We need a wafer-handling robot drive for a firm that builds wafer measuring tools. It lifts, turns and reaches, and their own blade bolts on top. It swaps 200 mm wafers in a cleanroom at normal air pressure, day and night, about one swap a minute. Blade and wafer together are 1 kg, and the wafer's centre sits 200 mm out from the blade's mounting centre. That centre has to get the wafer at least 340 mm from the turning axis, in a straight line with the blade always pointing outwards. I need 160 mm of lift at 500 mm/s, 300 degrees of turn at 360 degrees/s, and at least 1.1 m/s at the fastest point of the reach. If power is cut, the arm may drop 5 mm at most and each axis must still know where it is.

It bolts to an 8 mm deck with four M6 threads, 202 x 208 mm apart. They will cut the opening between those to suit us. We get 50 mm below the deck's top face, and the blade's mounting face must come down to 530 mm above it or lower. The blade's foot has four M3 screws on a 40 mm circle, two 3 mm pins on a 42 mm circle, 135 degrees apart, and its suction port in the middle. Their cabinet supplies 48 V drive power, 24 V, 5 V and suction at -40 kPa. Keep the unit under 20 kg so that two people can set it in easily.

We'll sell 200 a year, and I want parts and labour under 7,000 euros each. We're a precision machine shop with a small sheet-metal corner. I'll pay for one dedicated tool, no more, and one fitter builds each robot at a bench.

---

**What the wafer asks of the arm**

The blade covers 200 mm of the 340 mm, so the wrist must travel at least 140 mm from the turning axis. The payload's worst position is full reach. There, 1 kg weighs 10 N and tilts everything below it. It also has an inertia of 1 x 0.377² = 0.14 kg m² about the turning axis, at the reach I settle on below.

A linear slide on a turntable would cover 140 mm with few parts, but its open track would run beside the wafer and shed particles there. I choose two equal links with closed rotary joints. A motor at each joint would put weight and servo cables into the arm, so one motor drives the shoulder and belts do the rest. A 72-tooth pulley fixed to the column drives 36 teeth at the elbow, and 25 teeth on the elbow post drive 50 at the wrist. The elbow turns back at twice the shoulder's angle, and the blade stays radial.

With 90 mm links and 80 degrees of shoulder travel, the wrist goes 2 x 90 x sin 80° = 177 mm out, which puts the wafer at 377 mm. Folded, the elbow swings at 90 + 31 = 121 mm radius, 11 mm outside the body's sides.

**Turning and reaching**

For the turn I double the payload's inertia to cover arm and rotor, giving 0.28 kg m². A torque of 5.4 N m gives 19 rad/s², so 360 degrees/s takes a third of a second. The 50 mm frameless motor gives 0.25 N m. Direct drive would need over twenty times that, in a motor that neither the column nor the price allows. A hollow 50:1 strain wave unit gives 12.5 N m before losses, so its own 5.4 N m rating is the steady limit, and I allow 10 N m for short peaks. Its crossed roller bearing carries the tilt.

The same module drives the reach, standing inside the column, so one set of housings, caps and sleeves serves twice. The column is 88 mm stainless tube with a 2.5 mm wall. Its 83 mm bore just clears the reach stop, whose outer edge lies on an 81 mm circle.

Urethane softens both end stops. With the arm folded I reckon 0.1 kg m² on the turn axis, so a full-speed blow is 0.5 x 0.1 x 6.28² = 2 J. Taken over 7 degrees, it peaks near 2 x 2 / 0.122 = 33 N m. With a bare steel stop the peak would be far higher, and the reducer would take it.

At the elbow, the payload hangs 290 mm out and gives 2.8 N m, and the link and wrist add about 0.4. Counted at their centres, which leaves out the help of the contact angle, two 5 mm wide bearings side by side would each see 3.2 / 0.005 = 640 N. An 8 mm spacer puts their centres 13 mm apart and brings that down to 250 N. Inner and outer spacers are ground together, so the pair keeps its preload. The wrist has the same set.

Accelerating 1 kg at 1 g asks 10 N x 0.09 m = 0.9 N m of the elbow belt, or 52 N at the pulley's 17.2 mm pitch radius. Two eccentric idlers on the belt's back set its tension and timing.

**A lift with only 50 mm below deck**

I estimate 90 N for carriage, drives, column and arm, and the payload makes it 100 N. A 12 x 10 ball screw runs 500 mm/s at 3,000 rpm, which is the rated speed of a stock 100 W servo. Its 0.32 N m gives 175 N after 13% losses. A 5 mm lead would need 6,000 rpm.

The motor with brake and encoder is 122 mm long. In line below the screw it would hang far past the 50 mm limit, so it stands beside the screw and drives it through a 1:1 belt. The screw can be driven backwards by the load, hence the spring brake.

That brake acts through the belt, and alone it would let a broken belt drop the arm, perhaps on a hand. A second spring brake therefore sits on the screw's own lower end. It is 38 mm across and 22 mm high, and hangs in the 25 mm between the flange and the junction board. Its 0.32 N m holds 0.32 x 2π / 0.01 = 201 N, twice the load, so the arm stays up without the belt once the cabinet's door interlock has cut the power.

Two size 15 rails guide the carriage. With the arm reaching away from them, the moment about the screw is 90 x 0.062 + 10 x 0.439 = 10 N m. Over 68 mm of block spacing that is 147 N, shared by two blocks, on a rail rated 4.61 kN.

**One die for the body**

The rails need one stiff, straight wall. Milled from 36 mm plate, that wall would lose about seven tenths of its metal as chips. A casting would need a pattern and nearly the same machining. The one tool I'm allowed is therefore an extrusion die, and the same 6063 profile makes the spine and rear walls at about 2.3 kg each before drilling. A 10 mm flange and a 7 mm top plate, both milled 6061, are dowelled across the ends. The sides carry no load, so 1.5 mm laser-cut sheet closes them, which helps the 20 kg limit.

Apart from the circuit board, the other pieces we make are milled, turned, or cut and folded from sheet, as 200 a year pays for no further tooling. The arm trays are pocketed from plate with 3.5 mm walls and 5 mm floors. The arm's pulleys are turned, toothed on the mill and hard anodised. Its posts, spacers and locknuts are 303 stainless.

**Keeping dirt in and cables alive**

A PTFE ring floats in the top plate with a 0.125 mm gap all round the column. A lip seal would rub at every stroke, at least half a million times a year.

Four cables and the 4 mm suction tube form a flat band that rolls on a 35 mm radius between the rear wall and a guide on the carriage. At full lift its crown stays 26 mm under the top plate. The reach drive's two leads, one for the motor and one for the encoder, take up the turn in a coil of two and a half turns inside the drive frame. The suction tube runs up through both hollow drives and along the first link, then through a rotary elbow into the second.

A passive junction board hangs under the flange. Its sockets look out sideways below the 8 mm deck. A coin cell keeps the turn counters alive: 0.6 Ah at 30 µA is 20,000 hours, over two years.

**Building and opening it**

The fitter starts with the spine wall on the bench: rails, thrust block, carriage, screw. Flange and lift motor follow, and both belt pulleys go in from below through a slot in the flange, with the belt already round them. The screw's brake is bolted on under the end of that slot, so it comes off first when the belt is changed. Nothing then holds the arm, so it must be down on its lower buffers before that. Then come the turn drive, drive frame, reach drive and column, then the rear wall and top plate. The arm is built upwards from the column, and the board and covers go on last.

The first lid comes off with the second link in place, so the elbow belt's idlers can be reached. A hatch in the spine gives access to the limit flag. The coin cell is behind the bottom cover, so changing it means working below the deck.

**Check against the brief**

- Reach: met, 377 mm for the 340 asked. Speed works out at 2 x 90 mm x 6.98 rad/s = 1.26 m/s near the folded position; to be tested at 3,333 motor rpm. Starting there from rest, the arm reaches 1.1 m/s only if it is at full speed within 29 degrees, at 6.98² / (2 x 0.504) = 48 rad/s². Whether the elbow belt bears that must be worked out before release.
- Lift: stroke met, 178 mm for 160. On the way up, 500 mm/s is the motor's rated 3,000 rpm; to be tested under load. On the way down, 500 mm/s is missed, as the power-cut limit below comes first: the controller lowers the arm at 50 mm/s at most, so 160 mm take 3.2 s. Before release, the buyer must agree to 500 mm/s on the way up alone.
- Turn: met, 340 degrees for 300. 360 degrees/s needs 3,000 motor rpm; to be tested with the arm folded.
- Payload of 1 kg: the lift has 175 N for its 100 N. The tilt on the reducers and the 250 N on the arm's bearings, plus preload, still have to be set against the makers' ratings; then to be tested at full reach.
- Mounting face: met, 479.5 mm above the deck at the bottom of the working stroke, with 530 allowed.
- Below deck: met, 40.5 of 50 mm including screw heads.
- Deck and blade patterns: met, 202 x 208 mm, and 40 and 42 mm circles. The drawing for the buyer must give the deck opening as 196 x 202 mm with its corners cut off by 4 mm. That leaves 4 mm of metal beside each M6 thread, where a plain rectangle would leave 1.2 mm.
- Mass: I estimate 15.2 to 17.2 kg; to be weighed.
- Power cut: both brakes have to bite in about 20 ms. In a descent at 500 mm/s the arm would travel 10 + 2 = 12 mm before that, hence the controller's limit of 50 mm/s. There it travels 1 mm, free fall adds 2 mm, and it reaches 0.25 m/s. The two brakes then pull with 2 x 201 - 100 = 302 N on 10 kg, which is 30 m/s², and stop it in 0.25² / 60 = 1 mm. That makes 4 mm; to be tested, the bite of the screw's brake included. Position memory: met by calculation, for 20,000 hours.
- Supply: the voltages match. The unit holds no motor amplifiers, so the buyer must confirm that the cabinet has them, with 8 A peaks for each motor.
- One swap a minute: I plan 9.4 s for each wafer carried, so 19 s for two; to be timed.
- Suction flow, cleanliness, motor heat, and belt and cable life: to be tested.
- 7,000 euros: not costed; parts and labour must be added up before release. The shared wall die, the repeated drive module and the stock lift servo serve it.

With the power on, both lift brakes are open, so a broken belt still drops the arm. The cabinet's door interlock must have cut the power before anyone reaches in; the buyer has to confirm that it does.

These weak spots stay open:

- The reach drive at its 10 N m peak could put 5 N m on the elbow belt, which I rate at about 1.4. The controller must limit acceleration in reach and, with the arm out, in the turn too.
- With the arm out, a full-speed blow on the turn's stop is up to 0.5 x 0.28 x 6.28² = 5.5 J, too much for the urethane. The controller must keep full turning speed for the folded arm, which the buyer hasn't agreed to yet.
- The column cap is only bonded in. The shear is 10 N m / 0.042 m / 4,222 mm² = 0.06 MPa, but nothing backs up the bond if it fails. Pins through tube and cap, flush to pass the seal, must be added.
- The lift buffers are 67 mm long and may have to be made in-house.

design.py (build123d, millimetres) builds the pieces and their assembly, and ends with product, the parts list, where each made piece names the folder of its shop programs. Its other words: bodies: what moves as one, the first standing still; joins: how the copies of a body hold; joints: a tree, each at 0 in the pose drawn; stops: copies that meet at the end of a range; couples: gears, screws, belts and cables; cables: drawn only; order: each copy with the way it comes from, and how far; show: about six seconds of the product at work; stands: false if it is held, hung or bolted down; mounted: what a wall, door or bench holds; part_of: the larger machine; yearly: how many are made in a year; spec: the ratings, loads, sizes and flows of such a product; drives: what moves each axis; tools: tool points with their payload; unit: two parts of one bought reducer or screw. Part 1 of 4:

FILE: design.py
"""Wafer handling robot drive unit: lift, theta and a belted two-link arm, without its blade.

Sizes are in the robot's own frame: Z up the column from the flange's upper face, X toward the spine wall."""
import functools
import math
from collections import namedtuple

from build123d import *


Turned = namedtuple("Turned", "start outside inside")  # steps (diameter, up to z) from z = start
Belt = namedtuple("Belt", "teeth first second centres idler", defaults=[None])  # teeth of the belt and its two pulleys; an idler's place


def polar(radius, angle, centre=(0, 0)):
    return (centre[0] + radius * math.cos(math.radians(angle)), centre[1] + radius * math.sin(math.radians(angle)))


def ring(diameter, count, start=0, centre=(0, 0)):
    return [polar(diameter / 2, start + 360 * k / count, centre) for k in range(count)]


def corners(x, y, centre=(0, 0)):
    return [(centre[0] + i * x, centre[1] + j * y) for i in (-1, 1) for j in (-1, 1)]


def both_sides(points):
    return [(x, side * y) for x, y in points for side in (1, -1)]


def on_run(first, second, centres, share):
    """A point on the tangent of two circles on the x axis, that share of the way from the first."""
    normal = math.degrees(math.acos((first - second) / centres))
    return polar(first + share * (second - first), normal, (share * centres, 0))


# ---- Threads, screws and fits
PITCH = {2: 0.4, 2.5: 0.45, 3: 0.5, 4: 0.7, 5: 0.8, 8: 1.25}
TAP_DRILL = {2: 1.6, 2.5: 2.05, 3: 2.5, 4: 3.3, 5: 4.2, 8: 6.8}
CLEARANCE = {2: 2.4, 2.5: 2.9, 3: 3.4, 4: 4.5, 5: 5.5, 6: 6.6}
COUNTERBORE = {3: 6, 4: 8, 5: 9}
CAP_HEAD = {2: 3.8, 2.5: 4.5, 3: 5.5, 4: 7, 5: 8.5}  # ISO 4762
HEX_KEY = {2: 1.5, 2.5: 2, 3: 2.5, 4: 3, 5: 4}
PAN_HEAD = {3: (5.6, 2.4), 4: (8, 3.1)}  # ISO 7045
SUNK_HEAD = 2.24  # ISO 10642, times the thread
RUN_OUT = 2  # pitches drilled below a blind thread
SLIP = 0.04  # comes off each spigot
TIGHT = 0.02  # a dowel's seat is reamed so much under size
NIP = 0.6  # stays open under a cap, so that it still clamps a matched pair whose rings are each 0.25 under width
LEAD_IN = 0.3
EDGE_BREAK = 0.3  # on cut edges that a hand meets
SHEET, BEND_R = 1.5, 1.5

# ---- Pose and ranges
HEADING = -37  # the blade's direction, from the spine
SPREAD = 3  # the shoulder, from folded
REACH_STOP = 82  # each way, to the bumpers; the controller keeps reach within 80 and theta within 170
LIFT_STROKE, LIFT_OVERRUN = 178, 9  # at each end, from the working stroke to the buffers; the lift is parked on the lower pair
LIFT_RANGE = LIFT_STROKE + 2 * LIFT_OVERRUN
LIFT_RUN_OUT = LIFT_OVERRUN - 1  # from a limit sensor to the buffers; the lift stops from full speed in 5

# ---- Body
DEPTH, WIDTH, HEIGHT, CORNER = 214, 220, 360, 20
FLANGE_T, FLANGE_CORNER, TOP_T = 10, 3, 7
WEB, PAD, PAD_Y, LEG, LEG_T, LIP = 7, 11, 42, 36, 8.5, 1  # the wall's profile
WALL_BOLTS = both_sides([(-PAD / 2, 50), (-12, 95)])  # M4 in each end, from the outer face
WALL_DOWELS = both_sides([(-PAD / 2, 64)])
WALL_THREAD, WALL_SINK, DOWEL_D, DOWEL_IN = 12, 4.2, 4, 6
FRAME_BOLTS = [(side * (DEPTH / 2 + x), y) for side in (1, -1) for x, y in WALL_BOLTS]
FRAME_DOWELS = [(side * (DEPTH / 2 + x), y) for side in (1, -1) for x, y in WALL_DOWELS]
DOWEL_HOLES, DOWEL_SLOTS, DOWEL_SLOT_L = FRAME_DOWELS[1::2], FRAME_DOWELS[::2], 5  # a hole and a slot for each wall's pair
FOOT_HOLES = corners(101, 104)  # M6, to the host tool's deck
PANEL_X, PANEL_GAP = 79, 0.4
SPINE_PANEL_Z, REAR_PANEL_Z = (12, HEIGHT / 2, HEIGHT - 12), (12, HEIGHT - 12)
PANEL_HOLES = [(PANEL_X, z) for z in SPINE_PANEL_Z] + [(-PANEL_X, z) for z in REAR_PANEL_Z]
PANEL_W, PANEL_L = DEPTH - 2 * (CORNER + LIP + PANEL_GAP), HEIGHT - 2 * PANEL_GAP
PRY_X, PRY_W, PRY_H = -25, 12, 2.5  # notch in the panel's lower edge
HANDLE_HOLES, HANDLE_SINK = both_sides([(136, 75), (307, 75)]), 10  # M8; on the spine, places are (Z, Y)
HATCH_Z, HATCH_L, HATCH_W, HATCH_R, HATCH_DEEP, HATCH_GAP = 236, 84, 72, 4.5, 2.5, 0.4
HATCH_OPENING = (60, 48, 6.5)
HATCH_HOLES = corners(36, 30)
NAMEPLATE_Z, NAMEPLATE = 19, (35, 104, 0.5)
LABEL_AT, LABEL = (0, HEIGHT / 2), (70, 117, 0.2)
COVER_X, COVER_Y, COVER_GAP, COVER_RELIEF = 194, 200, 0.6, 0.75
CABLE_WINDOWS = [((-80, 0), 22, 164), ((74, 34), 18, 28)]  # in the flange
WINDOW_R = 5.5

# ---- Lift
RAIL_Y, RAIL_Z, RAIL_L, RAIL_W, RAIL_H, RAIL_PITCH, RAIL_SINK = 55, 180, 320, 15, 10, 40, 4.5  # miniature rail 15
SEAT_DEEP, SEAT_W, RAIL_THREAD = 1, 15.1, 5.5
SEAT_X = DEPTH / 2 - PAD + SEAT_DEEP
RAIL_HOLES = [(k - 3.5) * RAIL_PITCH for k in range(8)]
RAIL_BOLTS = both_sides([(RAIL_Z + z, RAIL_Y) for z in RAIL_HOLES])
BLOCK_H, BLOCK_W, BLOCK_L, BLOCK_STEEL, BLOCK_GAP, BLOCK_THREAD = 16, 32, 42, 27, 4, 4
BLOCK_HOLES, BLOCK_SPAN = corners(10, 12.5), 68
BACK_X = SEAT_X - BLOCK_H  # the carriage's back
TABLE_Z, TABLE_T, TABLE_R, TABLE_FILLET = 67, 30, 41, 6.5
TABLE_TOP, TABLE_MID = TABLE_Z + TABLE_T, TABLE_Z + TABLE_T / 2
TONGUE_Y, WING_X, WING_Y = 30, 50, 86
RAIL_PLATE_T, RAIL_PLATE_W, RAIL_PLATE_L, GROOVE_DEEP = 10, 36, 98, 2
GROOVE_W = TABLE_T + 0.1
WING_BACK = BACK_X - RAIL_PLATE_T + GROOVE_DEEP
PLATE_BLOCK_HOLES = [(x + end * BLOCK_SPAN / 2, y) for end in (-1, 1) for x, y in BLOCK_HOLES]
PLATE_TABLE_HOLES, PLATE_BLOCK_SINK, PLATE_TABLE_SINK, WING_THREAD = both_sides([(0, 10)]), 3.2, 5.2, 11
SCREW_X, SCREW_D, SCREW_LEAD, SCREW_Z, SCREW_L = 62, 12, 10, 45, 285  # ball screw 12 x 10, from its lower shoulder
NUT_D, NUT_L, NUT_FLANGE, NUT_FLATS, NUT_T, NUT_THREAD = 24, 48, 40, 30, 10, 11.5
NUT_HOLES, NUT_ROOM = ring(32, 4, 45), NUT_D + 0.6  # the nut finds its place on the screw before it is tightened
B7000, B608, B688, B6805, B71802 = (10, 26, 8), (8, 22, 7), (8, 16, 5), (25, 37, 7), (15, 24, 5)  # bore, outside, width
STRIP_W, STRIP_DEEP = 38, 0.5  # the seat of the screw's two blocks, milled together with the rail seats
STRIP_X = DEPTH / 2 - WEB + STRIP_DEEP
BRACKET_W, BRACKET_FOOT, BRACKET_REACH = 36, 8, STRIP_X - SCREW_X
THRUST_SEAT, THRUST_TALL, THRUST_LIP, THRUST_CAP_T, THRUST_THREAD = 2 * B7000[2] - NIP, 37, 21, 5, 10
THRUST_H = THRUST_SEAT + 2
THRUST_Z = SCREW_Z - NIP - THRUST_H
THRUST_CAP_HOLES = corners(13.5, 13.5)
THRUST_BOLTS, TAIL_BOLTS = both_sides([(50, 12), (58.5, 12)]), both_sides([(322, 12)])
TAIL_T, TAIL_TALL, TAIL_NOSE = 8, 23, 14
TAIL_Z = SCREW_Z + SCREW_L + TAIL_T
KM0_D, KM0_FACE, KM0_T, KM0_PITCH = 18, 13.5, 4, 0.75  # locknut KM0
PULLEY_WAY = 30  # a slot in the flange, through which both pulleys go on with their belt
LIFT_BELT = Belt(92, 24, 24, 102)
LIFT_PULLEY_TOP, LIFT_PULLEY_HUB, LIFT_PULLEY_RIM, LIFT_PULLEY_FACE = 21.5, 7.5, 1.2, 10.3
LIFT_BELT_Z = LIFT_PULLEY_TOP - LIFT_PULLEY_HUB - LIFT_PULLEY_RIM - LIFT_PULLEY_FACE / 2
MOTOR_ANGLE = 47  # of the belt, from the motor to the screw
MOTOR_AT = polar(-LIFT_BELT.centres, MOTOR_ANGLE, (SCREW_X, 0))
LIFT_SHAFT, LIFT_KEY_Z, LIFT_KEYWAY_TO, LIFT_PULLEY_TURN = 8, 13, 5.4, MOTOR_ANGLE + 150  # both shaft ends take the 3 mm key of a 40 mm servo motor
MOTOR_SIDE, MOTOR_PILOT, MOTOR_FLANGE, MOTOR_L, BRAKE_L, ENCODER_L = 40, 30, 5, 66, 35, 21  # 40 mm servo flange
MOTOR_HOLES = ring(46, 2, 135)
MOTOR_PLATE, MOTOR_POSTS, MOTOR_POST_H, MOTOR_SLIDE = (62, 63, 6), corners(24, 25)[:3], 25, 3  # no post stands inside the belt
MOTOR_Z = MOTOR_POST_H + MOTOR_PLATE[2]
SCREW_BRAKE_D, SCREW_BRAKE_H, SCREW_BRAKE_RIM, SCREW_BRAKE_HOLES = 38, 22, (51, 3), ring(45, 3, 45)  # hangs under the flange; its screws miss the pulleys' slot
SCREW_BRAKE_LEADS = (-22, -6, -5.5)  # where they come out
BRAKE_HUB_D, BRAKE_HUB_L, BRAKE_HUB_Z, BRAKE_HUB_SCREW = 16, 18, -30, 4  # the screw's shaft ends level with the hub
BUFFERS, BUFFER_D, BUFFER_TIP, BUFFER_H, STUD_L = both_sides([(60, RAIL_Y)]), 16, 10, TABLE_Z, 6  # a pair gives 2 at full speed, of the 3 under the arm
SENSOR_Y, SENSOR_Z, CLIP_Z, SENSOR_BEAM = 23, (98, 288.5), (36, 180), 6
FLAG_T, FLAG_OUT, FLAG_FOOT, FLAG_LOW = 1, 11, 15, TABLE_Z
FLAG_TOP = SENSOR_Z[1] + SENSOR_BEAM - (LIFT_RANGE - LIFT_RUN_OUT)
FLAG_BLADE = FLAG_TOP - (SENSOR_Z[0] - SENSOR_BEAM - LIFT_RUN_OUT)
FLAG_HOLES, FLAG_THREAD, FLAG_SLIDE = [(72, 13), (80, 13)], 7, 2

# ---- Drive module, the same for theta and reach; z from the reducer's seat
GEAR_RATIO, GEAR_OD, GEAR_FLANGE, GEAR_BODY, GEAR_DEEP, GEAR_BORE = 50, 74, 7, 54, 26, 14  # hollow strain wave unit 14
OUTPUT_Z, OUTPUT_D, OUTPUT_PILOT, INPUT_Z, INPUT_D, GEAR_THREAD = 19, 45, 2, -32.5, 27, 4.5
GEAR_BOLTS, OUTPUT_BOLTS, INPUT_BOLTS = ring(64, 8), ring(34, 8, 22.5), ring(20.5, 3)
MODULE_D, MODULE_FLANGE, MODULE_L, MODULE_REAR, MODULE_THREAD = 58, 6, 59, 48, 9
STATOR_D, STATOR_BORE, STACK, WINDING, ROTOR_BORE, ROTOR_L, STATOR_Z = 50, 35, 8, 4, 26, 12, -45
MOTOR_HOUSING = Turned(-MODULE_L, [(MODULE_D - SLIP, -MODULE_FLANGE), (GEAR_OD, 0)],
                       [(MODULE_REAR, STATOR_Z), (STATOR_D + 0.05, -GEAR_DEEP - 1), (GEAR_BODY, 0)])
SLEEVE_END = -51.5
ROTOR_SLEEVE = Turned(SLEEVE_END, [(ROTOR_BORE - 0.03, STATOR_Z + (STACK + ROTOR_L) / 2), (31, INPUT_Z + 3)],
                      [(GEAR_BORE, INPUT_Z), (INPUT_D, INPUT_Z + 3)])
OUTPUT_FLANGE, OUTPUT_BORE = 8.5, 20  # of the piece that the reducer carries
CAP_END, CAP_FACE, CAP_BOSS_END, LINER_D, LINER_BORE = -MODULE_L - 3, -MODULE_L + 1.5, -MODULE_L - 8, 12, 11
CAP_MOUTH = 13  # flared and tumbled smooth, for the leads that bend out of it
LINER_END, LINER_TOP = CAP_BOSS_END + 1.5, OUTPUT_Z + 8  # it stands on a lip in the cap, and its head runs in the output's bore
LINER = Turned(LINER_END, [(LINER_D, LINER_TOP)], [(LINER_BORE, LINER_TOP)])
MOTOR_CAP = Turned(CAP_BOSS_END, [(16, CAP_END), (MODULE_D - SLIP, -MODULE_L), (MODULE_REAR - SLIP, CAP_FACE)],
                   [(LINER_BORE, LINER_END), (LINER_D + 0.05, CAP_FACE)])
GRIP_T = 8
LINER_HEAD = Turned(-6, [(OUTPUT_BORE - 0.2, GRIP_T)], [(LINER_D - 0.08, 0), (0, GRIP_T)])
BUNDLE, GRIP_ANGLES, GRIP_D, TUBE_WAY = 3.2, (210, 330, 90), 3.9, 4.3  # the head grips the reach motor's and encoder's leads, and lets the tube turn
GRIP_HOLES = [polar(BUNDLE, angle) for angle in GRIP_ANGLES]
CAP_BOLTS, CAP_THREAD, HEAD_BOLTS, HEAD_T, CODE_RING_D, CODE_RING_T = ring(53, 4, 45), 6, both_sides([polar(20.5, 45)]), 1.6, 32, 2
LEAD_R, LEAD_ANGLES, LEAD_HOLE_D, LEAD_SLEEVE = 20.5, (180, 0), 5.1, (3.5, 5, 12)  # motor, encoder; the sleeve takes the motor's cores past the code ring
LEAD_HOLES = [polar(LEAD_R, angle) for angle in LEAD_ANGLES]
SOCKET_FLANGE, SOCKET_NOSE, SOCKET_HOLES = (21, 8, 2), (8, 7, 5), [(-8, 0), (8, 0)]
ANGLE_PLUG, SPOUT_D, SPOUT_END, SPOUT_Z = (11, 10, 10), 7, 11, 8
SOCKET_BOLTS = both_sides([(x, SOCKET_HOLES[1][0]) for x, _ in LEAD_HOLES])
THETA_Z, THETA_TURN = TABLE_TOP + MODULE_FLANGE, 180

# ---- Column
COLUMN_D, COLUMN_WALL, COLUMN_SEAT, SPIGOT_L = 88, 2.5, 84, 16
FRAME_Z, FRAME_H, FRAME_RIM = THETA_Z + OUTPUT_Z, 134, 9
DRIVE_FRAME = Turned(-OUTPUT_PILOT, [(COLUMN_D, FRAME_RIM), (COLUMN_SEAT - SLIP, FRAME_RIM + SPIGOT_L), (GEAR_OD, FRAME_H)],
                     [(OUTPUT_D, 0), (OUTPUT_BORE, OUTPUT_FLANGE), (MODULE_D, FRAME_H)])
FRAME_WINDOW_D, FRAME_WINDOW_Z, FRAME_WINDOWS = 24, 68, (0, 90, 180, 270)
COLUMN_BOLTS, COLUMN_BOLT_Z = (45, 135, 225, 315), SPIGOT_L / 2
LUG_D, LUG_L, THETA_LUG_IN, THETA_LUG_Z, REACH_LUG_IN, REACH_LUG_Z = 5, 24, 16, 3.5, 12, OUTPUT_FLANGE / 2
STOP_AT, STOP_D, STOP_L, STOP_EAR = (-49, 0), 8, 60, 30
BUSH_D, BUSH_L, BUSH_SQUEEZE = 22, 28, 0.3
THETA_STOP = 180 - math.degrees(math.asin((STOP_D + LUG_D) / 2 / -STOP_AT[0]))
SECTOR_IN, SECTOR_OUT, SECTOR_H, SECTOR_FOOT, SECTOR_BOLTS = 27.5, 40.5, 23, 5, GEAR_BOLTS[1:4]  # the reach stop, on three of the reducer's screws
BUMPER_D, BUMPER_H, BUMPER_R, BUMPER_STUD, BUMPER_THREAD = 12, 12, 32, 5, 5.8  # each takes the reach drive's blow at full speed
REACH_Z = FRAME_Z + FRAME_H + MODULE_FLANGE
COLUMN_Z, COLUMN_TOP = FRAME_Z + FRAME_RIM, 365
COLUMN_L = COLUMN_TOP - COLUMN_Z
COLUMN = Turned(0, [(COLUMN_D, COLUMN_L)],
                [(COLUMN_SEAT, SPIGOT_L + 1), (COLUMN_D - 2 * COLUMN_WALL, COLUMN_L - SPIGOT_L - 1), (COLUMN_SEAT, COLUMN_L)])
SEAL_D, SEAL_T, SEAL_RECESS, SEAL_DEEP = 96.6, 3, 98, 3.2  # the ring floats in the top plate and centres itself on the column
COLUMN_SEAL = Turned(0, [(SEAL_D, SEAL_T)], [(COLUMN_D + 0.25, SEAL_T)])  # a gap seal, on tube that is ground to h9
TOP_BORE, RETAINER_D, SEAL_BOLTS = COLUMN_D + 3, 114, ring(106, 3, 60)

# ---- Arm
LINK = 90
SHOULDER_R, ELBOW_R, LINK1_T, LINK2_T = 46, 31, 38, 34
LINK1_Z, LINK2_Z = HEIGHT + TOP_T + 3, 412
COLLAR_D, COLLAR_H, LINK_EDGE = 56, 3, 0.5
WRIST_D, WRIST_FLANGE_TOP, SHIM_T, DISC_T, DISC_EDGE = 52, 452.5, 3, 5, 2
FLOOR, LINK_WALL, LINK_LIP, LID_T, LID_GAP = 5, 3.5, 1.2, 3, 0.1
BOSS_IN, BOSS_R, BOSS_FILLET, LID_THREAD = 5.5, 4, 6.5, 8
LID1_BOLTS, ELBOW_LID_BOLTS = [both_sides([on_run(SHOULDER_R - BOSS_IN, ELBOW_R - BOSS_IN, LINK, share)]) for share in (0.35, 0.85)]
LID_JOINT = LINK - COLLAR_D / 2 - 2  # the first lid ends short of the collar, and comes off with the second link in place
LID2_BOLTS = both_sides([(12, ELBOW_R - BOSS_IN), (56, ELBOW_R - BOSS_IN)])

# ---- Belts (3GT, 9 wide) and pulleys
BELT_PITCH, BELT_W, BELT_BACK, BELT_LAND = 3, 9, 0.8, 0.38
BELT_FLANK = [(1.05, 0), (0.89, 0.22), (0.73, 0.77), (0.3, 1.14)]  # from the tooth's middle, below the land
BELT_TOOTH = [(-along, deep) for along, deep in BELT_FLANK] + BELT_FLANK[::-1]
GROOVE_D, GROOVE_IN, MOUTH_D, MOUTH_OUT, TIP_R = 1.7, 0.35, 2, 0.23, 0.2  # the tooth's own outline, with no backlash; centres from the tip circle
FACE, BELT_UP = 9.6, 13  # the teeth begin BELT_UP above a link's underside
BELT1, BELT2 = Belt(117, 72, 36, LINK, (52, 22.7)), Belt(99, 25, 50, LINK, (30, 17.1))  # an idler on each run: the pair sets tension and timing
IDLER_D, IDLER_FLATS, IDLER_FLATS_H, IDLER_THROW, IDLER_UP = 10, 8, 2.2, 1.2, BELT_UP + FACE / 2 - B688[2] - FLOOR
IDLER_NECK = IDLER_UP + 2 * B688[2]
IDLER_TOP = IDLER_NECK + 3
IDLER_ECCENTRIC = Turned(0.5, [(B688[0] - 0.02, IDLER_NECK), (IDLER_D, IDLER_TOP)], [(0, IDLER_TOP)])
IDLER_SPACER = Turned(0, [(IDLER_D, IDLER_UP)], [(B688[0] + 0.1, IDLER_UP)])
IDLER1_BOLTS, IDLER2_BOLTS = [both_sides([(belt.idler[0] + IDLER_THROW, belt.idler[1])]) for belt in (BELT1, BELT2)]


def pitch_radius(teeth):
    return teeth * BELT_PITCH / (2 * math.pi)


def tip_diameter(teeth):
    return round(2 * (pitch_radius(teeth) - BELT_LAND), 2)


def blank_diameter(teeth):
    """The rim as turned: the grooves are drilled in it before it is milled down to the tips."""
    return round(tip_diameter(teeth) + 2)


# ---- Shoulder
NECK_D, NECK_TOP, NECK_BOLTS, NECK_THREAD, NECK_SINK = 52, LINK1_Z + BELT_UP - 1, ring(45, 6), 8, 4.5
NECK_HOLE, NECK_FLANGE, NECK_GAP, NECK_END_GAP = 56, 1.5, 0.2, 0.5  # the ring is a labyrinth, and seats the link on the neck until its hub is screwed on
NECK_RING = Turned(-NECK_FLANGE, [(64, 0), (NECK_HOLE + 0.08, NECK_TOP - LINK1_Z - 1)], [(NECK_D + 2 * NECK_GAP, NECK_TOP - LINK1_Z - 1)])
PAIR_Z, PAIR_LIP, FLOAT = 364, 33, 0.5  # the outer rings of the 6805 pair float, as the reducer locates the shaft
PAIR_TOP = PAIR_Z + 2 * B6805[2]
COLUMN_CAP = Turned(-SPIGOT_L, [(COLUMN_SEAT - SLIP, 0), (COLUMN_D, LINK1_Z - NECK_FLANGE - NECK_END_GAP - COLUMN_TOP), (NECK_D, NECK_TOP - COLUMN_TOP)],
                    [(74, -6), (PAIR_LIP, PAIR_Z - FLOAT - COLUMN_TOP), (B6805[1], NECK_TOP - COLUMN_TOP)])
SHOULDER_PULLEY = Turned(PAIR_TOP + FLOAT - NECK_TOP, [(B6805[1] - SLIP, 0), (71, 1), (blank_diameter(BELT1.first), 1 + FACE)], [(PAIR_LIP, 1 + FACE)])
SHAFT_Z, SHAFT_TOP, SHAFT_BORE, SHAFT_FLANGE = REACH_Z + OUTPUT_Z, 392, 12, 50
INNER_SHAFT = Turned(-OUTPUT_PILOT, [(SHAFT_FLANGE, OUTPUT_FLANGE), (28, PAIR_Z - SHAFT_Z), (B6805[0], PAIR_TOP - SHAFT_Z), (B6805[0] - SLIP, SHAFT_TOP - SHAFT_Z)],
                     [(OUTPUT_D, 0), (OUTPUT_BORE, 72), (SHAFT_BORE, SHAFT_TOP - SHAFT_Z)])
SHAFT_BOLTS, SHAFT_DOWEL, SHAFT_THREAD, HUB_DOWEL_D, HUB_DOWEL_IN = ring(19, 4, 45), (-9.5, 0), 8, 3, 4
HUB_D, HUB_RIM, HUB_BOSS, HUB_BORE, HUB_SINK, HUB_SLOT, HUB_SLOT_DEEP, HUB_SEAT = 88, 5, 56, 11, 9, 5, 11, 26.5  # the seat: above the link's underside
HUB_H, HUB_UNDER = LINK1_Z + LINK1_T - LID_T - PAIR_TOP, LINK1_Z + HUB_SEAT - PAIR_TOP
HUB_BOLTS, LINK_DOWEL = both_sides([polar(SHOULDER_R - BOSS_IN, angle) for angle in (65, 135)]), (BOSS_IN - SHOULDER_R, 0)
HUB_LID_BOLTS = both_sides([polar(22, 135)])
DRIVE_HUB = Turned(0.1, [(28.6, HUB_UNDER), (HUB_D - SLIP, HUB_UNDER + HUB_RIM), (HUB_BOSS, HUB_H)],
                   [(B6805[0], SHAFT_TOP - PAIR_TOP), (HUB_BORE, HUB_H)])  # seats on the shaft's end, and carries the link by its rim

# ---- Elbow and wrist
FOOT_D, FOOT_T, FOOT_SINK, FOOT_FLAT, FOOT_BOLTS, PORT_Z, PORT_THREAD = 32, 7, 1, 14, ring(24, 4, 45), 4, 4.5
AIR_BORE, AIR_PORT, O_RING, O_RING_SEAT = 4, 2.5, (6, 1.5), (9, 1.2)
RACE_IN, RACE_OUT, SPACER_L = 17.6, 21, 8  # shoulders for the 71802 rings; a joint's two spacers are ground together, equal within 0.002, to keep the pair's preload
STACK_H, JOURNAL_SHORT = 2 * B71802[2] + SPACER_L, NIP + 0.1  # a journal ends so far under its upper ring's face
INNER_SPACER = Turned(0, [(RACE_IN, SPACER_L)], [(B71802[0] + 0.1, SPACER_L)])
OUTER_SPACER = Turned(0, [(B71802[1] - 0.1, SPACER_L)], [(RACE_OUT, SPACER_L)])
BARREL_D, BARREL_BOLTS, BARREL_THREAD, RACE_PILOT = 40, ring(32, 4, 45), 9, 2
POST1_Z, POST2_Z = LINK1_Z + FLOOR - FOOT_SINK, LINK2_Z + FLOOR - FOOT_SINK
BARREL1_H, BARREL2_H = LINK2_Z - COLLAR_H - LINK1_Z - BELT_UP, 18
STACK1_Z, STACK2_Z = [z + BELT_UP + h + RACE_PILOT - STACK_H for z, h in ((LINK1_Z, BARREL1_H), (LINK2_Z, BARREL2_H))]
ELBOW_PULLEY = Turned(0, [(blank_diameter(BELT1.second), FACE), (BARREL_D, BARREL1_H - NIP)],
                      [(RACE_OUT, STACK1_Z - LINK1_Z - BELT_UP), (B71802[1], BARREL1_H - NIP)])
WRIST_PULLEY = Turned(0, [(blank_diameter(BELT2.second), FACE + 1.2), (BARREL_D, BARREL2_H - NIP)],
                      [(RACE_OUT, STACK2_Z - LINK2_Z - BELT_UP), (B71802[1], BARREL2_H - NIP)])
PULLEY_Z, PULLEY_BORE, PULLEY_NUT = STACK1_Z + STACK_H, 10, 21
PULLEY_TEETH = LINK2_Z + BELT_UP - PULLEY_Z
POST_PULLEY = Turned(0, [(RACE_IN, PULLEY_TEETH - 1), (27, PULLEY_TEETH), (blank_diameter(BELT2.first), PULLEY_TEETH + FACE)],
                     [(PULLEY_BORE, PULLEY_NUT), (14, PULLEY_TEETH + FACE)])
KEY_W, KEY_L, KEY_Z, KEY_DEEP, KEYWAY_TO = 3, 10, 47, 1.8, 6.4  # DIN 6885
NOTCH_D, NOTCH_DEEP, ELBOW_NUT_T, WRIST_NUT_T = 2, 1.3, 3, 4
WRIST_NUT_Z = STACK2_Z + STACK_H - POST2_Z
ELBOW_THREAD, WRIST_THREAD = (8, 0.75, 56, 61.5), (14, 1, WRIST_NUT_Z - JOURNAL_SHORT, WRIST_NUT_Z + WRIST_NUT_T)  # diameter, pitch, from, to
ELBOW_RELIEF, WRIST_RELIEF = (6.8, 1.5), (12.6, 1.5)  # diameter, width
ELBOW_LOCKNUT = Turned(0, [(13, ELBOW_NUT_T)], [(ELBOW_THREAD[0], ELBOW_NUT_T)])
WRIST_LOCKNUT = Turned(0, [(17.8, WRIST_NUT_T)], [(WRIST_THREAD[0], WRIST_NUT_T)])
ELBOW_POST = Turned(0, [(FOOT_D - SLIP, FOOT_T), (RACE_IN, STACK1_Z - POST1_Z), (B71802[0], PULLEY_Z - POST1_Z - JOURNAL_SHORT),
                        (PULLEY_BORE - 0.02, ELBOW_THREAD[2]), (ELBOW_THREAD[0], ELBOW_THREAD[3])],
                    [O_RING_SEAT, (AIR_BORE, 44), (AIR_PORT, ELBOW_THREAD[3])])
WRIST_POST = Turned(0, [(FOOT_D - SLIP, FOOT_T), (RACE_IN, STACK2_Z - POST2_Z), (B71802[0], WRIST_THREAD[2]),
                        (WRIST_THREAD[0], WRIST_THREAD[3]), (O_RING[0], 40)],
                    [O_RING_SEAT, (AIR_BORE, 28), (AIR_PORT, 40)])
SWIVEL_Z, SWIVEL_W, SWIVEL_H, SWIVEL_POCKET = POST1_Z + ELBOW_THREAD[3], 8, 8.5, (18, 8.5, 1.6)
WRIST_Z, DISC_BOSS, DISC_PILOT, GLAND_H = LINK2_Z + BELT_UP + BARREL2_H, 16, 1, 2
WRIST_H, WRIST_NECK = WRIST_FLANGE_TOP - WRIST_Z, LINK2_Z + LINK2_T + 1 - WRIST_Z
WRIST_FLANGE = Turned(0, [(BARREL_D, WRIST_NECK), (WRIST_D, WRIST_H)],
                      [(B71802[1], RACE_PILOT), (RACE_OUT, RACE_PILOT + WRIST_NUT_T + 1), (O_RING[0] + 0.5, WRIST_H - DISC_PILOT), (DISC_BOSS, WRIST_H)])
WRIST_SHIM = Turned(0, [(WRIST_D, SHIM_T)], [(DISC_BOSS + 0.1, SHIM_T)])
TOOL_DISC = Turned(-SHIM_T - DISC_PILOT, [(DISC_BOSS - SLIP, 0), (WRIST_D, DISC_T)],
                   [(8.5, GLAND_H - SHIM_T - DISC_PILOT), (O_RING[0] + 0.2, 1.5), (3, DISC_T)])
BLADE_HOLES, BLADE_DOWELS, BLADE_DOWEL_D = ring(40, 4), [polar(21, 67.5), polar(21, 202.5)], 3  # the two H7 holes take a blade one way only
BLADE_GROOVE = (O_RING[0] + 0.2, 2, 1.15)  # inside diameter, width, depth: seals the blade's suction port
DISC_Z = WRIST_FLANGE_TOP + SHIM_T

# ---- Cables, board and suction
CABLE_D = 4
CLAMP_Y, CLAMP, CLAMP_HOLES, CLAMP_THREAD, CLINCH_D = 62, (10, 38, 10), both_sides([(0, 15)]), 7, 4.2
LOOP_Y = [CLAMP_Y + CABLE_D * (k - 2) for k in range(5)]  # four cables and the tube, bonded side by side into a flat band
CLAMP_SLOT, CLAMP_DEEP = 5 * CABLE_D + 0.2, 0.9 * CABLE_D  # squeezes them by a tenth
TABLE_CLAMP_Z, WALL_CLAMP_Z = TABLE_TOP - 6, 160
GUIDE_X, GUIDE_T, GUIDE_LOW, GUIDE_TOP, GUIDE_W, GUIDE_TONGUE = -22, 3, 33, 154, 48, 22  # the band rolls between the rear wall and this face, on R35
GUIDE_BOLTS, GUIDE_THREAD = [(61.5, TABLE_MID + side * 8) for side in (1, -1)], 8  # (X, Z) on the wing's end
GUIDE_SOCKETS = [(46, CLAMP_Y + side * 13) for side in (1, -1)]  # (Z, Y): the band's reach motor and encoder lines end here
COIL_R, COIL_PITCH = 21, 10  # the reach leads take up theta in two and a half turns, which close to R18 and open to R26
BOARD_X, BOARD_Y, BOARD_T, BOARD_R = (-90, 84), (-90, 91), 1.6, 3
BOARD_POSTS, BOARD_POST_H, COVER_POST_H = [(-58, -80), (-58, 0), (-58, 80), (56, -80), (56, 30), (56, 80)], 25, 10
BOARD_TOP = -FLANGE_T - BOARD_POST_H
COVER_Z = BOARD_TOP - BOARD_T - COVER_POST_H - SHEET
COVER_H = -FLANGE_T - COVER_GAP - COVER_Z
MOTOR_PLUGS = [(-80, 54), (-80, 12), (-80, -30)]  # theta, reach, lift
ENCODER_PLUGS = [(-80, 33), (-80, -9), (-80, -51)]
SIGNAL_PLUGS = [(-80, 73), (-80, -70), (74, 26.8), (74, 41.2), (29, -6)]  # valve, brake, lower limit, upper limit, screw brake
MOTOR_PLUG, ENCODER_PLUG, SIGNAL_PLUG = (8.5, 15.8, 16.5), (5.8, 22.4, 9.8), (5.8, 12.4, 9.8)  # JST VH 4, XH 8, XH 4, mated
CELL_AT, CELL_D, CELL_H = (0, -73), 24.5, 5  # CR2450; it slides out over the board's edge
SIGNAL_SOCKET_X, POWER_SOCKET_X, POWER_OVERHANG = -22, 30, 3
SIGNAL_PEGS, POWER_PEGS = [(x, -9.12) for x in (-23.55, 23.55)], [(x, POWER_OVERHANG - 6.6) for x in (-10.5, 10.5)]  # D-sub 25 and Mini-Fit board locks
POWER_PINS = [(POWER_SOCKET_X + 4.2 * (k - 2.5), BOARD_Y[1] + POWER_OVERHANG - back) for back in (13.9, 19.4) for k in range(6)]
MOTOR_PINS = [(x - 0.55, y + 3.96 * (k - 1.5)) for x, y in MOTOR_PLUGS for k in range(4)]
COVER_WINDOWS, COVER_WINDOW_Z, COVER_WINDOW_H = [(SIGNAL_SOCKET_X, 58), (POWER_SOCKET_X, 32)], 20, 18
VALVE_AT, VALVE, VALVE_HOLES, VALVE_PORT = (-15, 90), (60, 16, 14), [(-25, 0), (25, 0)], 3
INLET_DEEP, INLET_THREAD = 22, 6  # M5 port, for the host tool's suction line

UP = (Align.CENTER, Align.CENTER, Align.MIN)
DOWN = (Align.CENTER, Align.CENTER, Align.MAX)
FLIP = Rot(180, 0, 0)


# ---- Features. Holes go down from the current locations.
def shifted(points, by):
    return [(x + by[0], y + by[1]) for x, y in points]


def level(points, z):
    return [Pos(x, y, z) for x, y in points]


def under(points, z):
    return [Pos(x, y, z) * FLIP for x, y in points]


def facing(origin, normal):
    """A place on an upright face, with its x up the column."""
    return Location(Plane(origin, x_dir=(0, 0, 1), z_dir=normal))


def inward(x, points):
    """Places (Z, Y) on a face that looks away from the spine."""
    return [facing((x, y, z), (-1, 0, 0)) for z, y in points]


def outward(x, points):
    return [facing((x, y, z), (1, 0, 0)) for z, y in points]


def radial(diameter, z, angles):
    return [Rot(0, 0, a) * facing((diameter / 2, 0, z), (1, 0, 0)) for a in angles]


def bore(places, diameter, depth):
    with Locations(*places):
        Cylinder(diameter / 2, depth, align=DOWN, mode=Mode.SUBTRACT)


def blind_thread(places, size, depth):
    bore(places, TAP_DRILL[size], depth + RUN_OUT * PITCH[size])
    bore(places, size, depth)


def counterbore(places, size, sink, through):
    bore(places, CLEARANCE[size], through)
    bore(places, COUNTERBORE[size], sink)


def cone(places, diameter):
    with Locations(*places):
        Cone(0, diameter / 2, diameter / 2, align=DOWN, mode=Mode.SUBTRACT)


def seat(places, diameter, depth):
    bore(places, diameter, depth)
    cone(places, diameter + 2 * LEAD_IN)


def drill_point(places, diameter, depth):
    """The 118 degree cone under a drilled hole."""
    with Locations(*[place * Pos(0, 0, -depth) for place in places]):
        Cone(0, diameter / 2, diameter / 2 / math.tan(math.radians(59)), align=DOWN, mode=Mode.SUBTRACT)


def dowel_seat(places, diameter, depth):
    bore(places, diameter - TIGHT, depth)
    drill_point(places, diameter - 0.2, depth)


def countersink(places, size, through):
    bore(places, CLEARANCE[size], through)
    cone(places, SUNK_HEAD * size)


def post(diameter, low, high, mode=Mode.ADD):
    with Locations((0, 0, low)):
        Cylinder(diameter / 2, high - low, align=UP, mode=mode)


def flank(start, steps, way):
    """(radius, z) along the outside (way 1) or the bore (-1), with a lead-in on each corner that stands out."""
    points, low = [], start
    for k, (diameter, high) in enumerate(steps):
        r = diameter / 2
        drop = [way * (diameter - steps[j][0]) / 2 if 0 <= j < len(steps) else 1 for j in (k - 1, k + 1)]
        first, last = [LEAD_IN if d > 2 * LEAD_IN and diameter > 9 * (way < 0) else 0 for d in drop]
        points += [(r - way * first, low), (r, low + first)] if first else [(r, low)]
        points += [(r, high - last), (r - way * last, high)] if last else [(r, high)]
        low = high
    return points


def half_section(shape):
    with BuildSketch(Plane.XZ) as sketch:
        Polygon(*flank(shape.start, shape.outside, 1), *flank(shape.start, shape.inside, -1)[::-1], align=None)
    return sketch.sketch


def groove_centre(teeth):
    return tip_diameter(teeth) / 2 - GROOVE_IN


def tooth_gaps(teeth):
    tip = tip_diameter(teeth) / 2
    with BuildSketch() as wheel:
        Circle(tip)
        for radius, diameter in ((groove_centre(teeth), GROOVE_D), (tip + MOUTH_OUT, MOUTH_D)):
            with PolarLocations(radius, teeth):
                Circle(diameter / 2, mode=Mode.SUBTRACT)
        fillet([v for v in wheel.vertices() if math.hypot(v.X, v.Y) > tip - 0.001], TIP_R)
    with BuildSketch() as gaps:
        Circle(blank_diameter(teeth))
        add(wheel.sketch, mode=Mode.SUBTRACT)
    return gaps.sketch


def cut_teeth(teeth, low, face=FACE, half_step=False):
    extrude(Pos(0, 0, low) * Rot(0, 0, 180 / teeth * half_step) * tooth_gaps(teeth), amount=face, mode=Mode.SUBTRACT)


# ---- Body
def wall_profile():
    side, edge = WIDTH / 2, WIDTH / 2 - SHEET - LEG_T
    knee = CORNER + 4  # where the inner slope, parallel to the chamfer, meets the leg
    half = [(0, side - CORNER), (-CORNER, side), (-CORNER - LIP, side), (-CORNER - LIP, side - SHEET), (-LEG, side - SHEET),
            (-LEG, edge), (-knee, edge), (-PAD, edge - knee + PAD), (-PAD, PAD_Y), (-WEB, PAD_Y - PAD + WEB)]
    return half + [(x, -y) for x, y in half[::-1]]


def wall_sides(heights):
    return [facing((PANEL_X - DEPTH / 2, side * (WIDTH / 2 - SHEET), z), (0, side, 0)) for side in (1, -1) for z in heights]


def wall_ends(points):
    return under(points, 0) + level(points, HEIGHT)


def make_wall(panel_heights):
    with BuildPart() as wall:
        with BuildSketch():
            Polygon(*wall_profile(), align=None)
        extrude(amount=HEIGHT)
        blind_thread(wall_ends(WALL_BOLTS), 4, WALL_THREAD)
        dowel_seat(wall_ends(WALL_DOWELS), DOWEL_D, DOWEL_IN)
        bore(wall_sides(panel_heights), 4, LEG_T)
    return wall.part


WEB_HOLES = THRUST_BOLTS + TAIL_BOLTS + [(z, SENSOR_Y) for z in SENSOR_Z + CLIP_Z]
REAR_CLAMP_HOLES = shifted(CLAMP_HOLES, (WALL_CLAMP_Z, -CLAMP_Y))


def make_spine_wall():
    with BuildPart() as wall:
        add(make_wall(SPINE_PANEL_Z))
        with Locations(*inward(-PAD, both_sides([(HEIGHT / 2, RAIL_Y)]))):  # rail seats
            Box(HEIGHT, SEAT_W, SEAT_DEEP, align=DOWN, mode=Mode.SUBTRACT)
        with Locations(*inward(-WEB, [(HEIGHT / 2, 0)])):
            Box(HEIGHT, STRIP_W, STRIP_DEEP, align=DOWN, mode=Mode.SUBTRACT)
        blind_thread(inward(SEAT_DEEP - PAD, RAIL_BOLTS), 3, RAIL_THREAD)
        hatch = Plane(outward(0, [(HATCH_Z, 0)])[0])
        with BuildSketch(hatch):
            RectangleRounded(HATCH_L, HATCH_W, HATCH_R)
        extrude(amount=-HATCH_DEEP, mode=Mode.SUBTRACT)
        with BuildSketch(hatch):
            RectangleRounded(*HATCH_OPENING)
        extrude(amount=-WEB, mode=Mode.SUBTRACT)
        bore(outward(0, WEB_HOLES + shifted(HATCH_HOLES, (HATCH_Z, 0))), 3, WEB)
        bore(outward(0, HANDLE_HOLES), 8, PAD)
        cone(outward(0, HANDLE_HOLES), HANDLE_SINK)
    return wall.part


def make_rear_wall():
    with BuildPart() as wall:
        add(make_wall(REAR_PANEL_Z))
        blind_thread(inward(-PAD, REAR_CLAMP_HOLES), 3, CLAMP_THREAD)
    return wall.part


def plate_outline(corner):
    with BuildSketch() as outline:
        Rectangle(DEPTH, WIDTH)
        chamfer(outline.vertices(), corner)
    return outline.sketch


def dowel_slots():
    with BuildSketch() as slots:
        with Locations(*DOWEL_SLOTS):
            SlotOverall(DOWEL_SLOT_L, DOWEL_D, rotation=90)
    return slots.sketch


FLANGE_M4 = BUFFERS + shifted(MOTOR_POSTS, MOTOR_AT)
FLANGE_M3 = BOARD_POSTS + shifted(VALVE_HOLES, VALVE_AT) + shifted(SCREW_BRAKE_HOLES, (SCREW_X, 0))
INLET = facing((VALVE_AT[0], WIDTH / 2, -FLANGE_T / 2), (0, 1, 0))


def pulley_way():
    with BuildSketch() as way_in:
        with Locations(polar(LIFT_BELT.centres / 2, MOTOR_ANGLE, MOTOR_AT)):
            SlotCenterToCenter(LIFT_BELT.centres, PULLEY_WAY, rotation=MOTOR_ANGLE)
    return way_in.sketch


def make_base_flange():
    with BuildPart() as flange:
        extrude(plate_outline(FLANGE_CORNER), amount=-FLANGE_T)
        with BuildSketch():
            for at, across, along in CABLE_WINDOWS:
                with Locations(at):
                    RectangleRounded(across, along, WINDOW_R)
        extrude(amount=-FLANGE_T, mode=Mode.SUBTRACT)
        counterbore(under(FRAME_BOLTS, -FLANGE_T), 4, WALL_SINK, FLANGE_T)
        bore(level(DOWEL_HOLES, 0), DOWEL_D, FLANGE_T)
        extrude(dowel_slots(), amount=-FLANGE_T, mode=Mode.SUBTRACT)
        extrude(pulley_way(), amount=-FLANGE_T, mode=Mode.SUBTRACT)
        bore(level(FOOT_HOLES, 0), CLEARANCE[6], FLANGE_T)
        bore(level(FLANGE_M4, 0), 4, FLANGE_T)
        bore(level(FLANGE_M3, 0), 3, FLANGE_T)
        bore([INLET], TAP_DRILL[5], INLET_DEEP)  # suction, from the edge up to the valve
        drill_point([INLET], TAP_DRILL[5], INLET_DEEP)
        bore([INLET], 5, INLET_THREAD)
        bore(level([VALVE_AT], 0), VALVE_PORT, FLANGE_T / 2)
    return flange.part


def make_top_plate():
    with BuildPart() as plate:
        extrude(plate_outline(CORNER), amount=TOP_T)
        post(TOP_BORE, 0, TOP_T, Mode.SUBTRACT)
        post(SEAL_RECESS, 0, SEAL_DEEP, Mode.SUBTRACT)
        counterbore(level(FRAME_BOLTS, TOP_T), 4, WALL_SINK, TOP_T)
        bore(level(DOWEL_HOLES, TOP_T), DOWEL_D, TOP_T)
        extrude(dowel_slots(), amount=TOP_T, mode=Mode.SUBTRACT)
        bore(level(BUFFERS, TOP_T), 4, TOP_T)
        bore(level(SEAL_BOLTS, TOP_T), 3, TOP_T)
    return plate.part


def make_column_seal():
    with BuildPart() as seal:
        revolve(half_section(COLUMN_SEAL), Axis.Z)
    return seal.part


def seal_retainer_flat():
    with BuildSketch() as flat:
        Circle(RETAINER_D / 2)
        Circle(TOP_BORE / 2, mode=Mode.SUBTRACT)
        with Locations(*SEAL_BOLTS):
            Circle(CLEARANCE[3] / 2, mode=Mode.SUBTRACT)
    return flat.sketch


def make_seal_retainer():
    with BuildPart() as retainer:
        extrude(seal_retainer_flat(), amount=SHEET)
    return retainer.part


def side_panel_flat():
    with BuildSketch() as flat:
        with Locations((0, HEIGHT / 2)):
            RectangleRounded(PANEL_W, PANEL_L, 1)
        with Locations((PRY_X, 0)):
            RectangleRounded(PRY_W, 2 * PRY_H, 1, mode=Mode.SUBTRACT)
        with Locations(*PANEL_HOLES):
            Circle(CLEARANCE[4] / 2, mode=Mode.SUBTRACT)
    return flat.sketch


def make_side_panel():
    with BuildPart() as panel:
        extrude(side_panel_flat(), amount=SHEET)
    return panel.part


def access_cover_flat():
    with BuildSketch() as flat:
        RectangleRounded(HATCH_L - 2 * HATCH_GAP, HATCH_W - 2 * HATCH_GAP, HATCH_R - HATCH_GAP)
        with Locations(*HATCH_HOLES):
            Circle(CLEARANCE[3] / 2, mode=Mode.SUBTRACT)
    return flat.sketch


def make_access_cover():
    with BuildPart() as cover:
        extrude(access_cover_flat(), amount=SHEET)
    return cover.part


def channel(width, height):
    with BuildSketch() as strip:
        with Locations((0, height)):
            RectangleRounded(width, 2 * height, BEND_R + SHEET)
            RectangleRounded(width - 2 * SHEET, 2 * (height - SHEET), BEND_R, mode=Mode.SUBTRACT)
        Rectangle(width, height, align=(Align.CENTER, Align.MIN), mode=Mode.INTERSECT)
    return strip.sketch


COVER_INSET = BEND_R + SHEET + COVER_RELIEF  # a side ends so far from the corner


def make_bottom_cover():
    with BuildPart() as cover:
        extrude(Plane.XZ * channel(COVER_X, COVER_H), amount=COVER_Y / 2 - COVER_INSET, both=True)
        extrude(Plane.YZ * channel(COVER_Y, COVER_H), amount=COVER_X / 2 - COVER_INSET, both=True)
        with BuildSketch(Plane.XZ.offset(-COVER_Y / 2)):  # for the controller's two plugs
            for x, wide in COVER_WINDOWS:
                with Locations((x, COVER_WINDOW_Z)):
                    RectangleRounded(wide, COVER_WINDOW_H, 2)
        extrude(amount=SHEET, mode=Mode.SUBTRACT)
        bore(level(BOARD_POSTS, SHEET), CLEARANCE[3], SHEET)
    return cover.part


def make_junction_board():
    with BuildPart() as board:
        with BuildSketch():
            with Locations((sum(BOARD_X) / 2, sum(BOARD_Y) / 2)):
                RectangleRounded(BOARD_X[1] - BOARD_X[0], BOARD_Y[1] - BOARD_Y[0], BOARD_R)
        extrude(amount=BOARD_T)
        bore(level(BOARD_POSTS + shifted(SIGNAL_PEGS, (SIGNAL_SOCKET_X, BOARD_Y[1])), BOARD_T), 3.2, BOARD_T)
        bore(level(shifted(POWER_PEGS, (POWER_SOCKET_X, BOARD_Y[1])), BOARD_T), 3, BOARD_T)
        bore(level(POWER_PINS, BOARD_T), 1.8, BOARD_T)
        bore(level(MOTOR_PINS, BOARD_T), 1.7, BOARD_T)
    return board.part


# ---- Lift
def make_thrust_block():
    with BuildPart() as block:
        with Locations((BRACKET_REACH, 0, 0)):
            Box(BRACKET_REACH + BRACKET_W / 2, BRACKET_W, THRUST_H, align=(Align.MAX, Align.CENTER, Align.MIN))
            Box(BRACKET_FOOT, BRACKET_W, THRUST_TALL, align=(Align.MAX, Align.CENTER, Align.MIN))
        top = [Pos(0, 0, THRUST_H)]
        seat(top, B7000[1], THRUST_SEAT)
        bore(top, THRUST_LIP, THRUST_H)
        blind_thread(level(THRUST_CAP_HOLES, THRUST_H), 3, THRUST_THREAD)
        bore(outward(BRACKET_REACH, shifted(THRUST_BOLTS, (-THRUST_Z, 0))), CLEARANCE[3], BRACKET_FOOT)
    return block.part


def thrust_cap_flat():
    with BuildSketch() as flat:
        RectangleRounded(BRACKET_W, BRACKET_W, 2)
        Circle(THRUST_LIP / 2, mode=Mode.SUBTRACT)
    return flat.sketch


def make_thrust_cap():
    with BuildPart() as cap:
        extrude(thrust_cap_flat(), amount=THRUST_CAP_T)
        bore(level(THRUST_CAP_HOLES, THRUST_CAP_T), CLEARANCE[3], THRUST_CAP_T)
    return cap.part


def make_tail_block():
    with BuildPart() as block:
        with Locations((BRACKET_REACH, 0, 0)):
            Box(BRACKET_REACH + TAIL_NOSE, BRACKET_W, TAIL_T, align=(Align.MAX, Align.CENTER, Align.MAX))
            Box(BRACKET_FOOT, BRACKET_W, TAIL_TALL, align=(Align.MAX, Align.CENTER, Align.MAX))
        seat([Pos()], B608[1], TAIL_T)
        bore(outward(BRACKET_REACH, shifted(TAIL_BOLTS, (-TAIL_Z, 0))), CLEARANCE[3], BRACKET_FOOT)
    return block.part


def motor_plate_outline():
    with BuildSketch() as outline:
        RectangleRounded(*MOTOR_PLATE[:2], 5)
        with Locations(*MOTOR_POSTS):  # the slots lie along the belt, to tighten it
            SlotCenterToCenter(MOTOR_SLIDE, CLEARANCE[4], rotation=MOTOR_ANGLE, mode=Mode.SUBTRACT)
    return outline.sketch


def make_motor_plate():
    thick = MOTOR_PLATE[2]
    with BuildPart() as plate:
        extrude(motor_plate_outline(), amount=thick)
        seat([Pos(0, 0, thick)], MOTOR_PILOT, thick)
        bore(level(MOTOR_HOLES, thick), 4, thick)
    return plate.part


def table_outline():
    with BuildSketch() as outline:
        Circle(TABLE_R)
        SlotCenterPoint((STOP_AT[0] / 2, 0), STOP_AT, STOP_EAR)
        Rectangle(BACK_X, 2 * TONGUE_Y, align=(Align.MIN, Align.CENTER))
        with Locations((WING_X, 0)):
            Rectangle(WING_BACK - WING_X, 2 * WING_Y, align=(Align.MIN, Align.CENTER))
        hollows = [v for v in outline.vertices() if abs(v.Y) < TONGUE_Y + 1 and STOP_AT[0] < v.X < BACK_X - 1]
        fillet(hollows, TABLE_FILLET)
    return outline.sketch


WING_BOLTS = [(TABLE_T / 2, side * RAIL_Y + y) for side in (1, -1) for _, y in PLATE_TABLE_HOLES]
WING_END_BOLTS = [facing((x, WING_Y, z - TABLE_Z), (0, 1, 0)) for x, z in GUIDE_BOLTS]

def make_carriage_table():
    with BuildPart() as table:
        extrude(table_outline(), amount=TABLE_T)
        seat([Pos(0, 0, TABLE_T)], MODULE_D, TABLE_T)
        seat([Pos(SCREW_X, 0, TABLE_T)], NUT_ROOM, TABLE_T)
        blind_thread(level(GEAR_BOLTS, TABLE_T), 3, MODULE_THREAD)
        blind_thread(level(shifted(NUT_HOLES, (SCREW_X, 0)), TABLE_T), 4, NUT_THREAD)
        seat(level([STOP_AT], TABLE_T), BUSH_D, BUSH_L)
        blind_thread(outward(WING_BACK, WING_BOLTS), 5, WING_THREAD)
        blind_thread(outward(BACK_X, shifted(FLAG_HOLES, (-TABLE_Z, 0))), 3, FLAG_THREAD)
        blind_thread(WING_END_BOLTS, 4, GUIDE_THREAD)
    return table.part


def make_rail_plate():
    with BuildPart() as plate:
        Box(RAIL_PLATE_L, RAIL_PLATE_W, RAIL_PLATE_T, align=UP)
        with Locations((0, 0, RAIL_PLATE_T)):
            Box(GROOVE_W, RAIL_PLATE_W, GROOVE_DEEP, align=DOWN, mode=Mode.SUBTRACT)
        counterbore(level(PLATE_BLOCK_HOLES, RAIL_PLATE_T), 3, PLATE_BLOCK_SINK, RAIL_PLATE_T)
        counterbore(under(PLATE_TABLE_HOLES, 0), 5, PLATE_TABLE_SINK, RAIL_PLATE_T)
    return plate.part


FLAG_EDGE = SENSOR_Y + FLAG_T / 2  # the blade's outer face
FLAG_POINTS = [(FLAG_EDGE - y, FLAG_TOP - z) for z, y in FLAG_HOLES]


def flag_slots():
    with BuildSketch() as slots:  # to set the flag through the hatch
        with Locations(*FLAG_POINTS):
            SlotCenterToCenter(FLAG_SLIDE, CLEARANCE[3], rotation=90)
    return slots.sketch


def make_limit_flag():
    """The foot lies on z = 0 and reaches along +x from the blade; the upper end is at y = 0."""
    with BuildPart() as flag:
        with BuildSketch(Plane.XZ) as angle:
            Rectangle(FLAG_FOOT, FLAG_T, align=Align.MIN)
            Rectangle(FLAG_T, FLAG_OUT, align=Align.MIN)
            fillet(angle.vertices().sort_by_distance((FLAG_T, FLAG_T))[0], FLAG_T)
            fillet(angle.vertices().sort_by_distance((0, 0))[0], 2 * FLAG_T)
        extrude(amount=-FLAG_BLADE)
        with Locations((FLAG_FOOT, 0, 0)):
            Box(FLAG_FOOT - 4 * FLAG_T, FLAG_TOP - FLAG_LOW, FLAG_T, align=(Align.MAX, Align.MIN, Align.MIN))
        extrude(flag_slots(), amount=FLAG_T, mode=Mode.SUBTRACT)
    return flag.part


def make_cable_clamp():
    with BuildPart() as clamp:
        Box(*CLAMP, align=UP)
        Box(CLAMP[0], CLAMP_SLOT, CLAMP_DEEP, align=UP, mode=Mode.SUBTRACT)
        bore(level(CLAMP_HOLES, CLAMP[2]), CLEARANCE[3], CLAMP[2])
    return clamp.part


def on_guide(points):
    """Places (Z, Y) on the band guide's face, whose x runs in from the web and whose y runs down from the table's top."""
    return [(WING_Y + GUIDE_T - y, TABLE_TOP - z) for z, y in points]


GUIDE_NUTS, GUIDE_LEADS = on_guide(shifted(CLAMP_HOLES, (TABLE_CLAMP_Z, CLAMP_Y))), on_guide(GUIDE_SOCKETS)
GUIDE_SOCKET_BOLTS = [(x, y + along) for x, y in GUIDE_LEADS for along, _ in SOCKET_HOLES]
GUIDE_BEND, GUIDE_H = 2 * GUIDE_T, TABLE_TOP - GUIDE_LOW  # outer radius and length of the bend


def guide_face():
    (middle, _), = on_guide([(TABLE_TOP, CLAMP_Y)])
    with BuildSketch() as flat:
        with Locations((GUIDE_BEND, 0)):
            Rectangle(GUIDE_W - GUIDE_BEND, GUIDE_H, align=Align.MIN)
        with Locations((middle, 0)):
            Rectangle(GUIDE_TONGUE, GUIDE_TOP - TABLE_TOP, align=(Align.CENTER, Align.MAX))
        fillet([v for v in flat.vertices() if v.X > GUIDE_BEND + 1], GUIDE_T)
        with Locations(*GUIDE_LEADS):
            Circle(LEAD_SLEEVE[1] / 2, mode=Mode.SUBTRACT)
    return flat.sketch


def guide_web():
    """Its x runs from the band's face to the wing."""
    knee, wing, end = 5 * GUIDE_T, WING_X - GUIDE_X, WING_BACK - GUIDE_X
    with BuildSketch() as flat:
        Polygon((GUIDE_BEND, 0), (end, 0), (end, TABLE_T), (wing, TABLE_T), (knee, GUIDE_H), (GUIDE_BEND, GUIDE_H), align=None)
        fillet([v for v in flat.vertices() if v.X > GUIDE_BEND + 1], GUIDE_T)
        with Locations(*[(x - GUIDE_X, TABLE_TOP - z) for x, z in GUIDE_BOLTS]):
            Circle(CLEARANCE[4] / 2, mode=Mode.SUBTRACT)
    return flat.sketch


def make_band_guide():
    with BuildPart() as guide:
        extrude(guide_face(), amount=GUIDE_T)
        with BuildSketch(Plane.XZ):
            with Locations((GUIDE_BEND, GUIDE_BEND)):
                Circle(GUIDE_BEND)
                Circle(GUIDE_BEND - GUIDE_T, mode=Mode.SUBTRACT)
            Rectangle(GUIDE_BEND, GUIDE_BEND, align=Align.MIN, mode=Mode.INTERSECT)
        extrude(amount=-GUIDE_H)
        extrude(Plane((0, 0, 0), x_dir=(0, 0, 1), z_dir=(-1, 0, 0)) * guide_web(), amount=GUIDE_T, dir=(1, 0, 0))
        bore(level(GUIDE_NUTS, GUIDE_T), CLINCH_D, GUIDE_T)
        bore(level(GUIDE_SOCKET_BOLTS, GUIDE_T), 2, GUIDE_T)
    return guide.part


# ---- Drive modules and column
def make_motor_housing():
    with BuildPart() as housing:
        revolve(half_section(MOTOR_HOUSING), Axis.Z)
        bore(level(GEAR_BOLTS, 0), CLEARANCE[3], MODULE_FLANGE)
        blind_thread(under(CAP_BOLTS, -MODULE_L), 2.5, CAP_THREAD)
    return housing.part


def make_rotor_sleeve():
    with BuildPart() as sleeve:
        revolve(half_section(ROTOR_SLEEVE), Axis.Z)
        bore(level(INPUT_BOLTS, INPUT_Z), CLEARANCE[3], INPUT_Z - SLEEVE_END)
    return sleeve.part


def make_motor_cap():
    with BuildPart() as cap:
        revolve(half_section(MOTOR_CAP), Axis.Z)
        cone(under([(0, 0)], CAP_BOSS_END), CAP_MOUTH)
        bore(under(CAP_BOLTS, CAP_END), CLEARANCE[2.5], -MODULE_L - CAP_END)
        bore(under(HEAD_BOLTS + SOCKET_BOLTS, CAP_END), 2, CAP_FACE - CAP_END)
        bore(under(LEAD_HOLES, CAP_END), LEAD_HOLE_D, CAP_FACE - CAP_END)
    return cap.part


def make_cable_liner():
    with BuildPart() as liner:
        post(LINER_D, LINER_END, LINER_TOP)
        post(LINER_BORE, LINER_END, LINER_TOP, Mode.SUBTRACT)
        rims = [rim.sort_by(Axis.Z) for rim in liner.edges().filter_by(GeomType.CIRCLE).group_by(SortBy.RADIUS)]
        chamfer([rims[0][-1], rims[1][0]], LEAD_IN)  # inside at the top, for the cables; outside at the foot, for the seat's corner
    return liner.part


def make_liner_head():
    with BuildPart() as head:
        revolve(half_section(LINER_HEAD), Axis.Z)
        bore(level(GRIP_HOLES[:2], GRIP_T), GRIP_D, GRIP_T)
        bore(level(GRIP_HOLES[2:], GRIP_T), TUBE_WAY, GRIP_T)
    return head.part
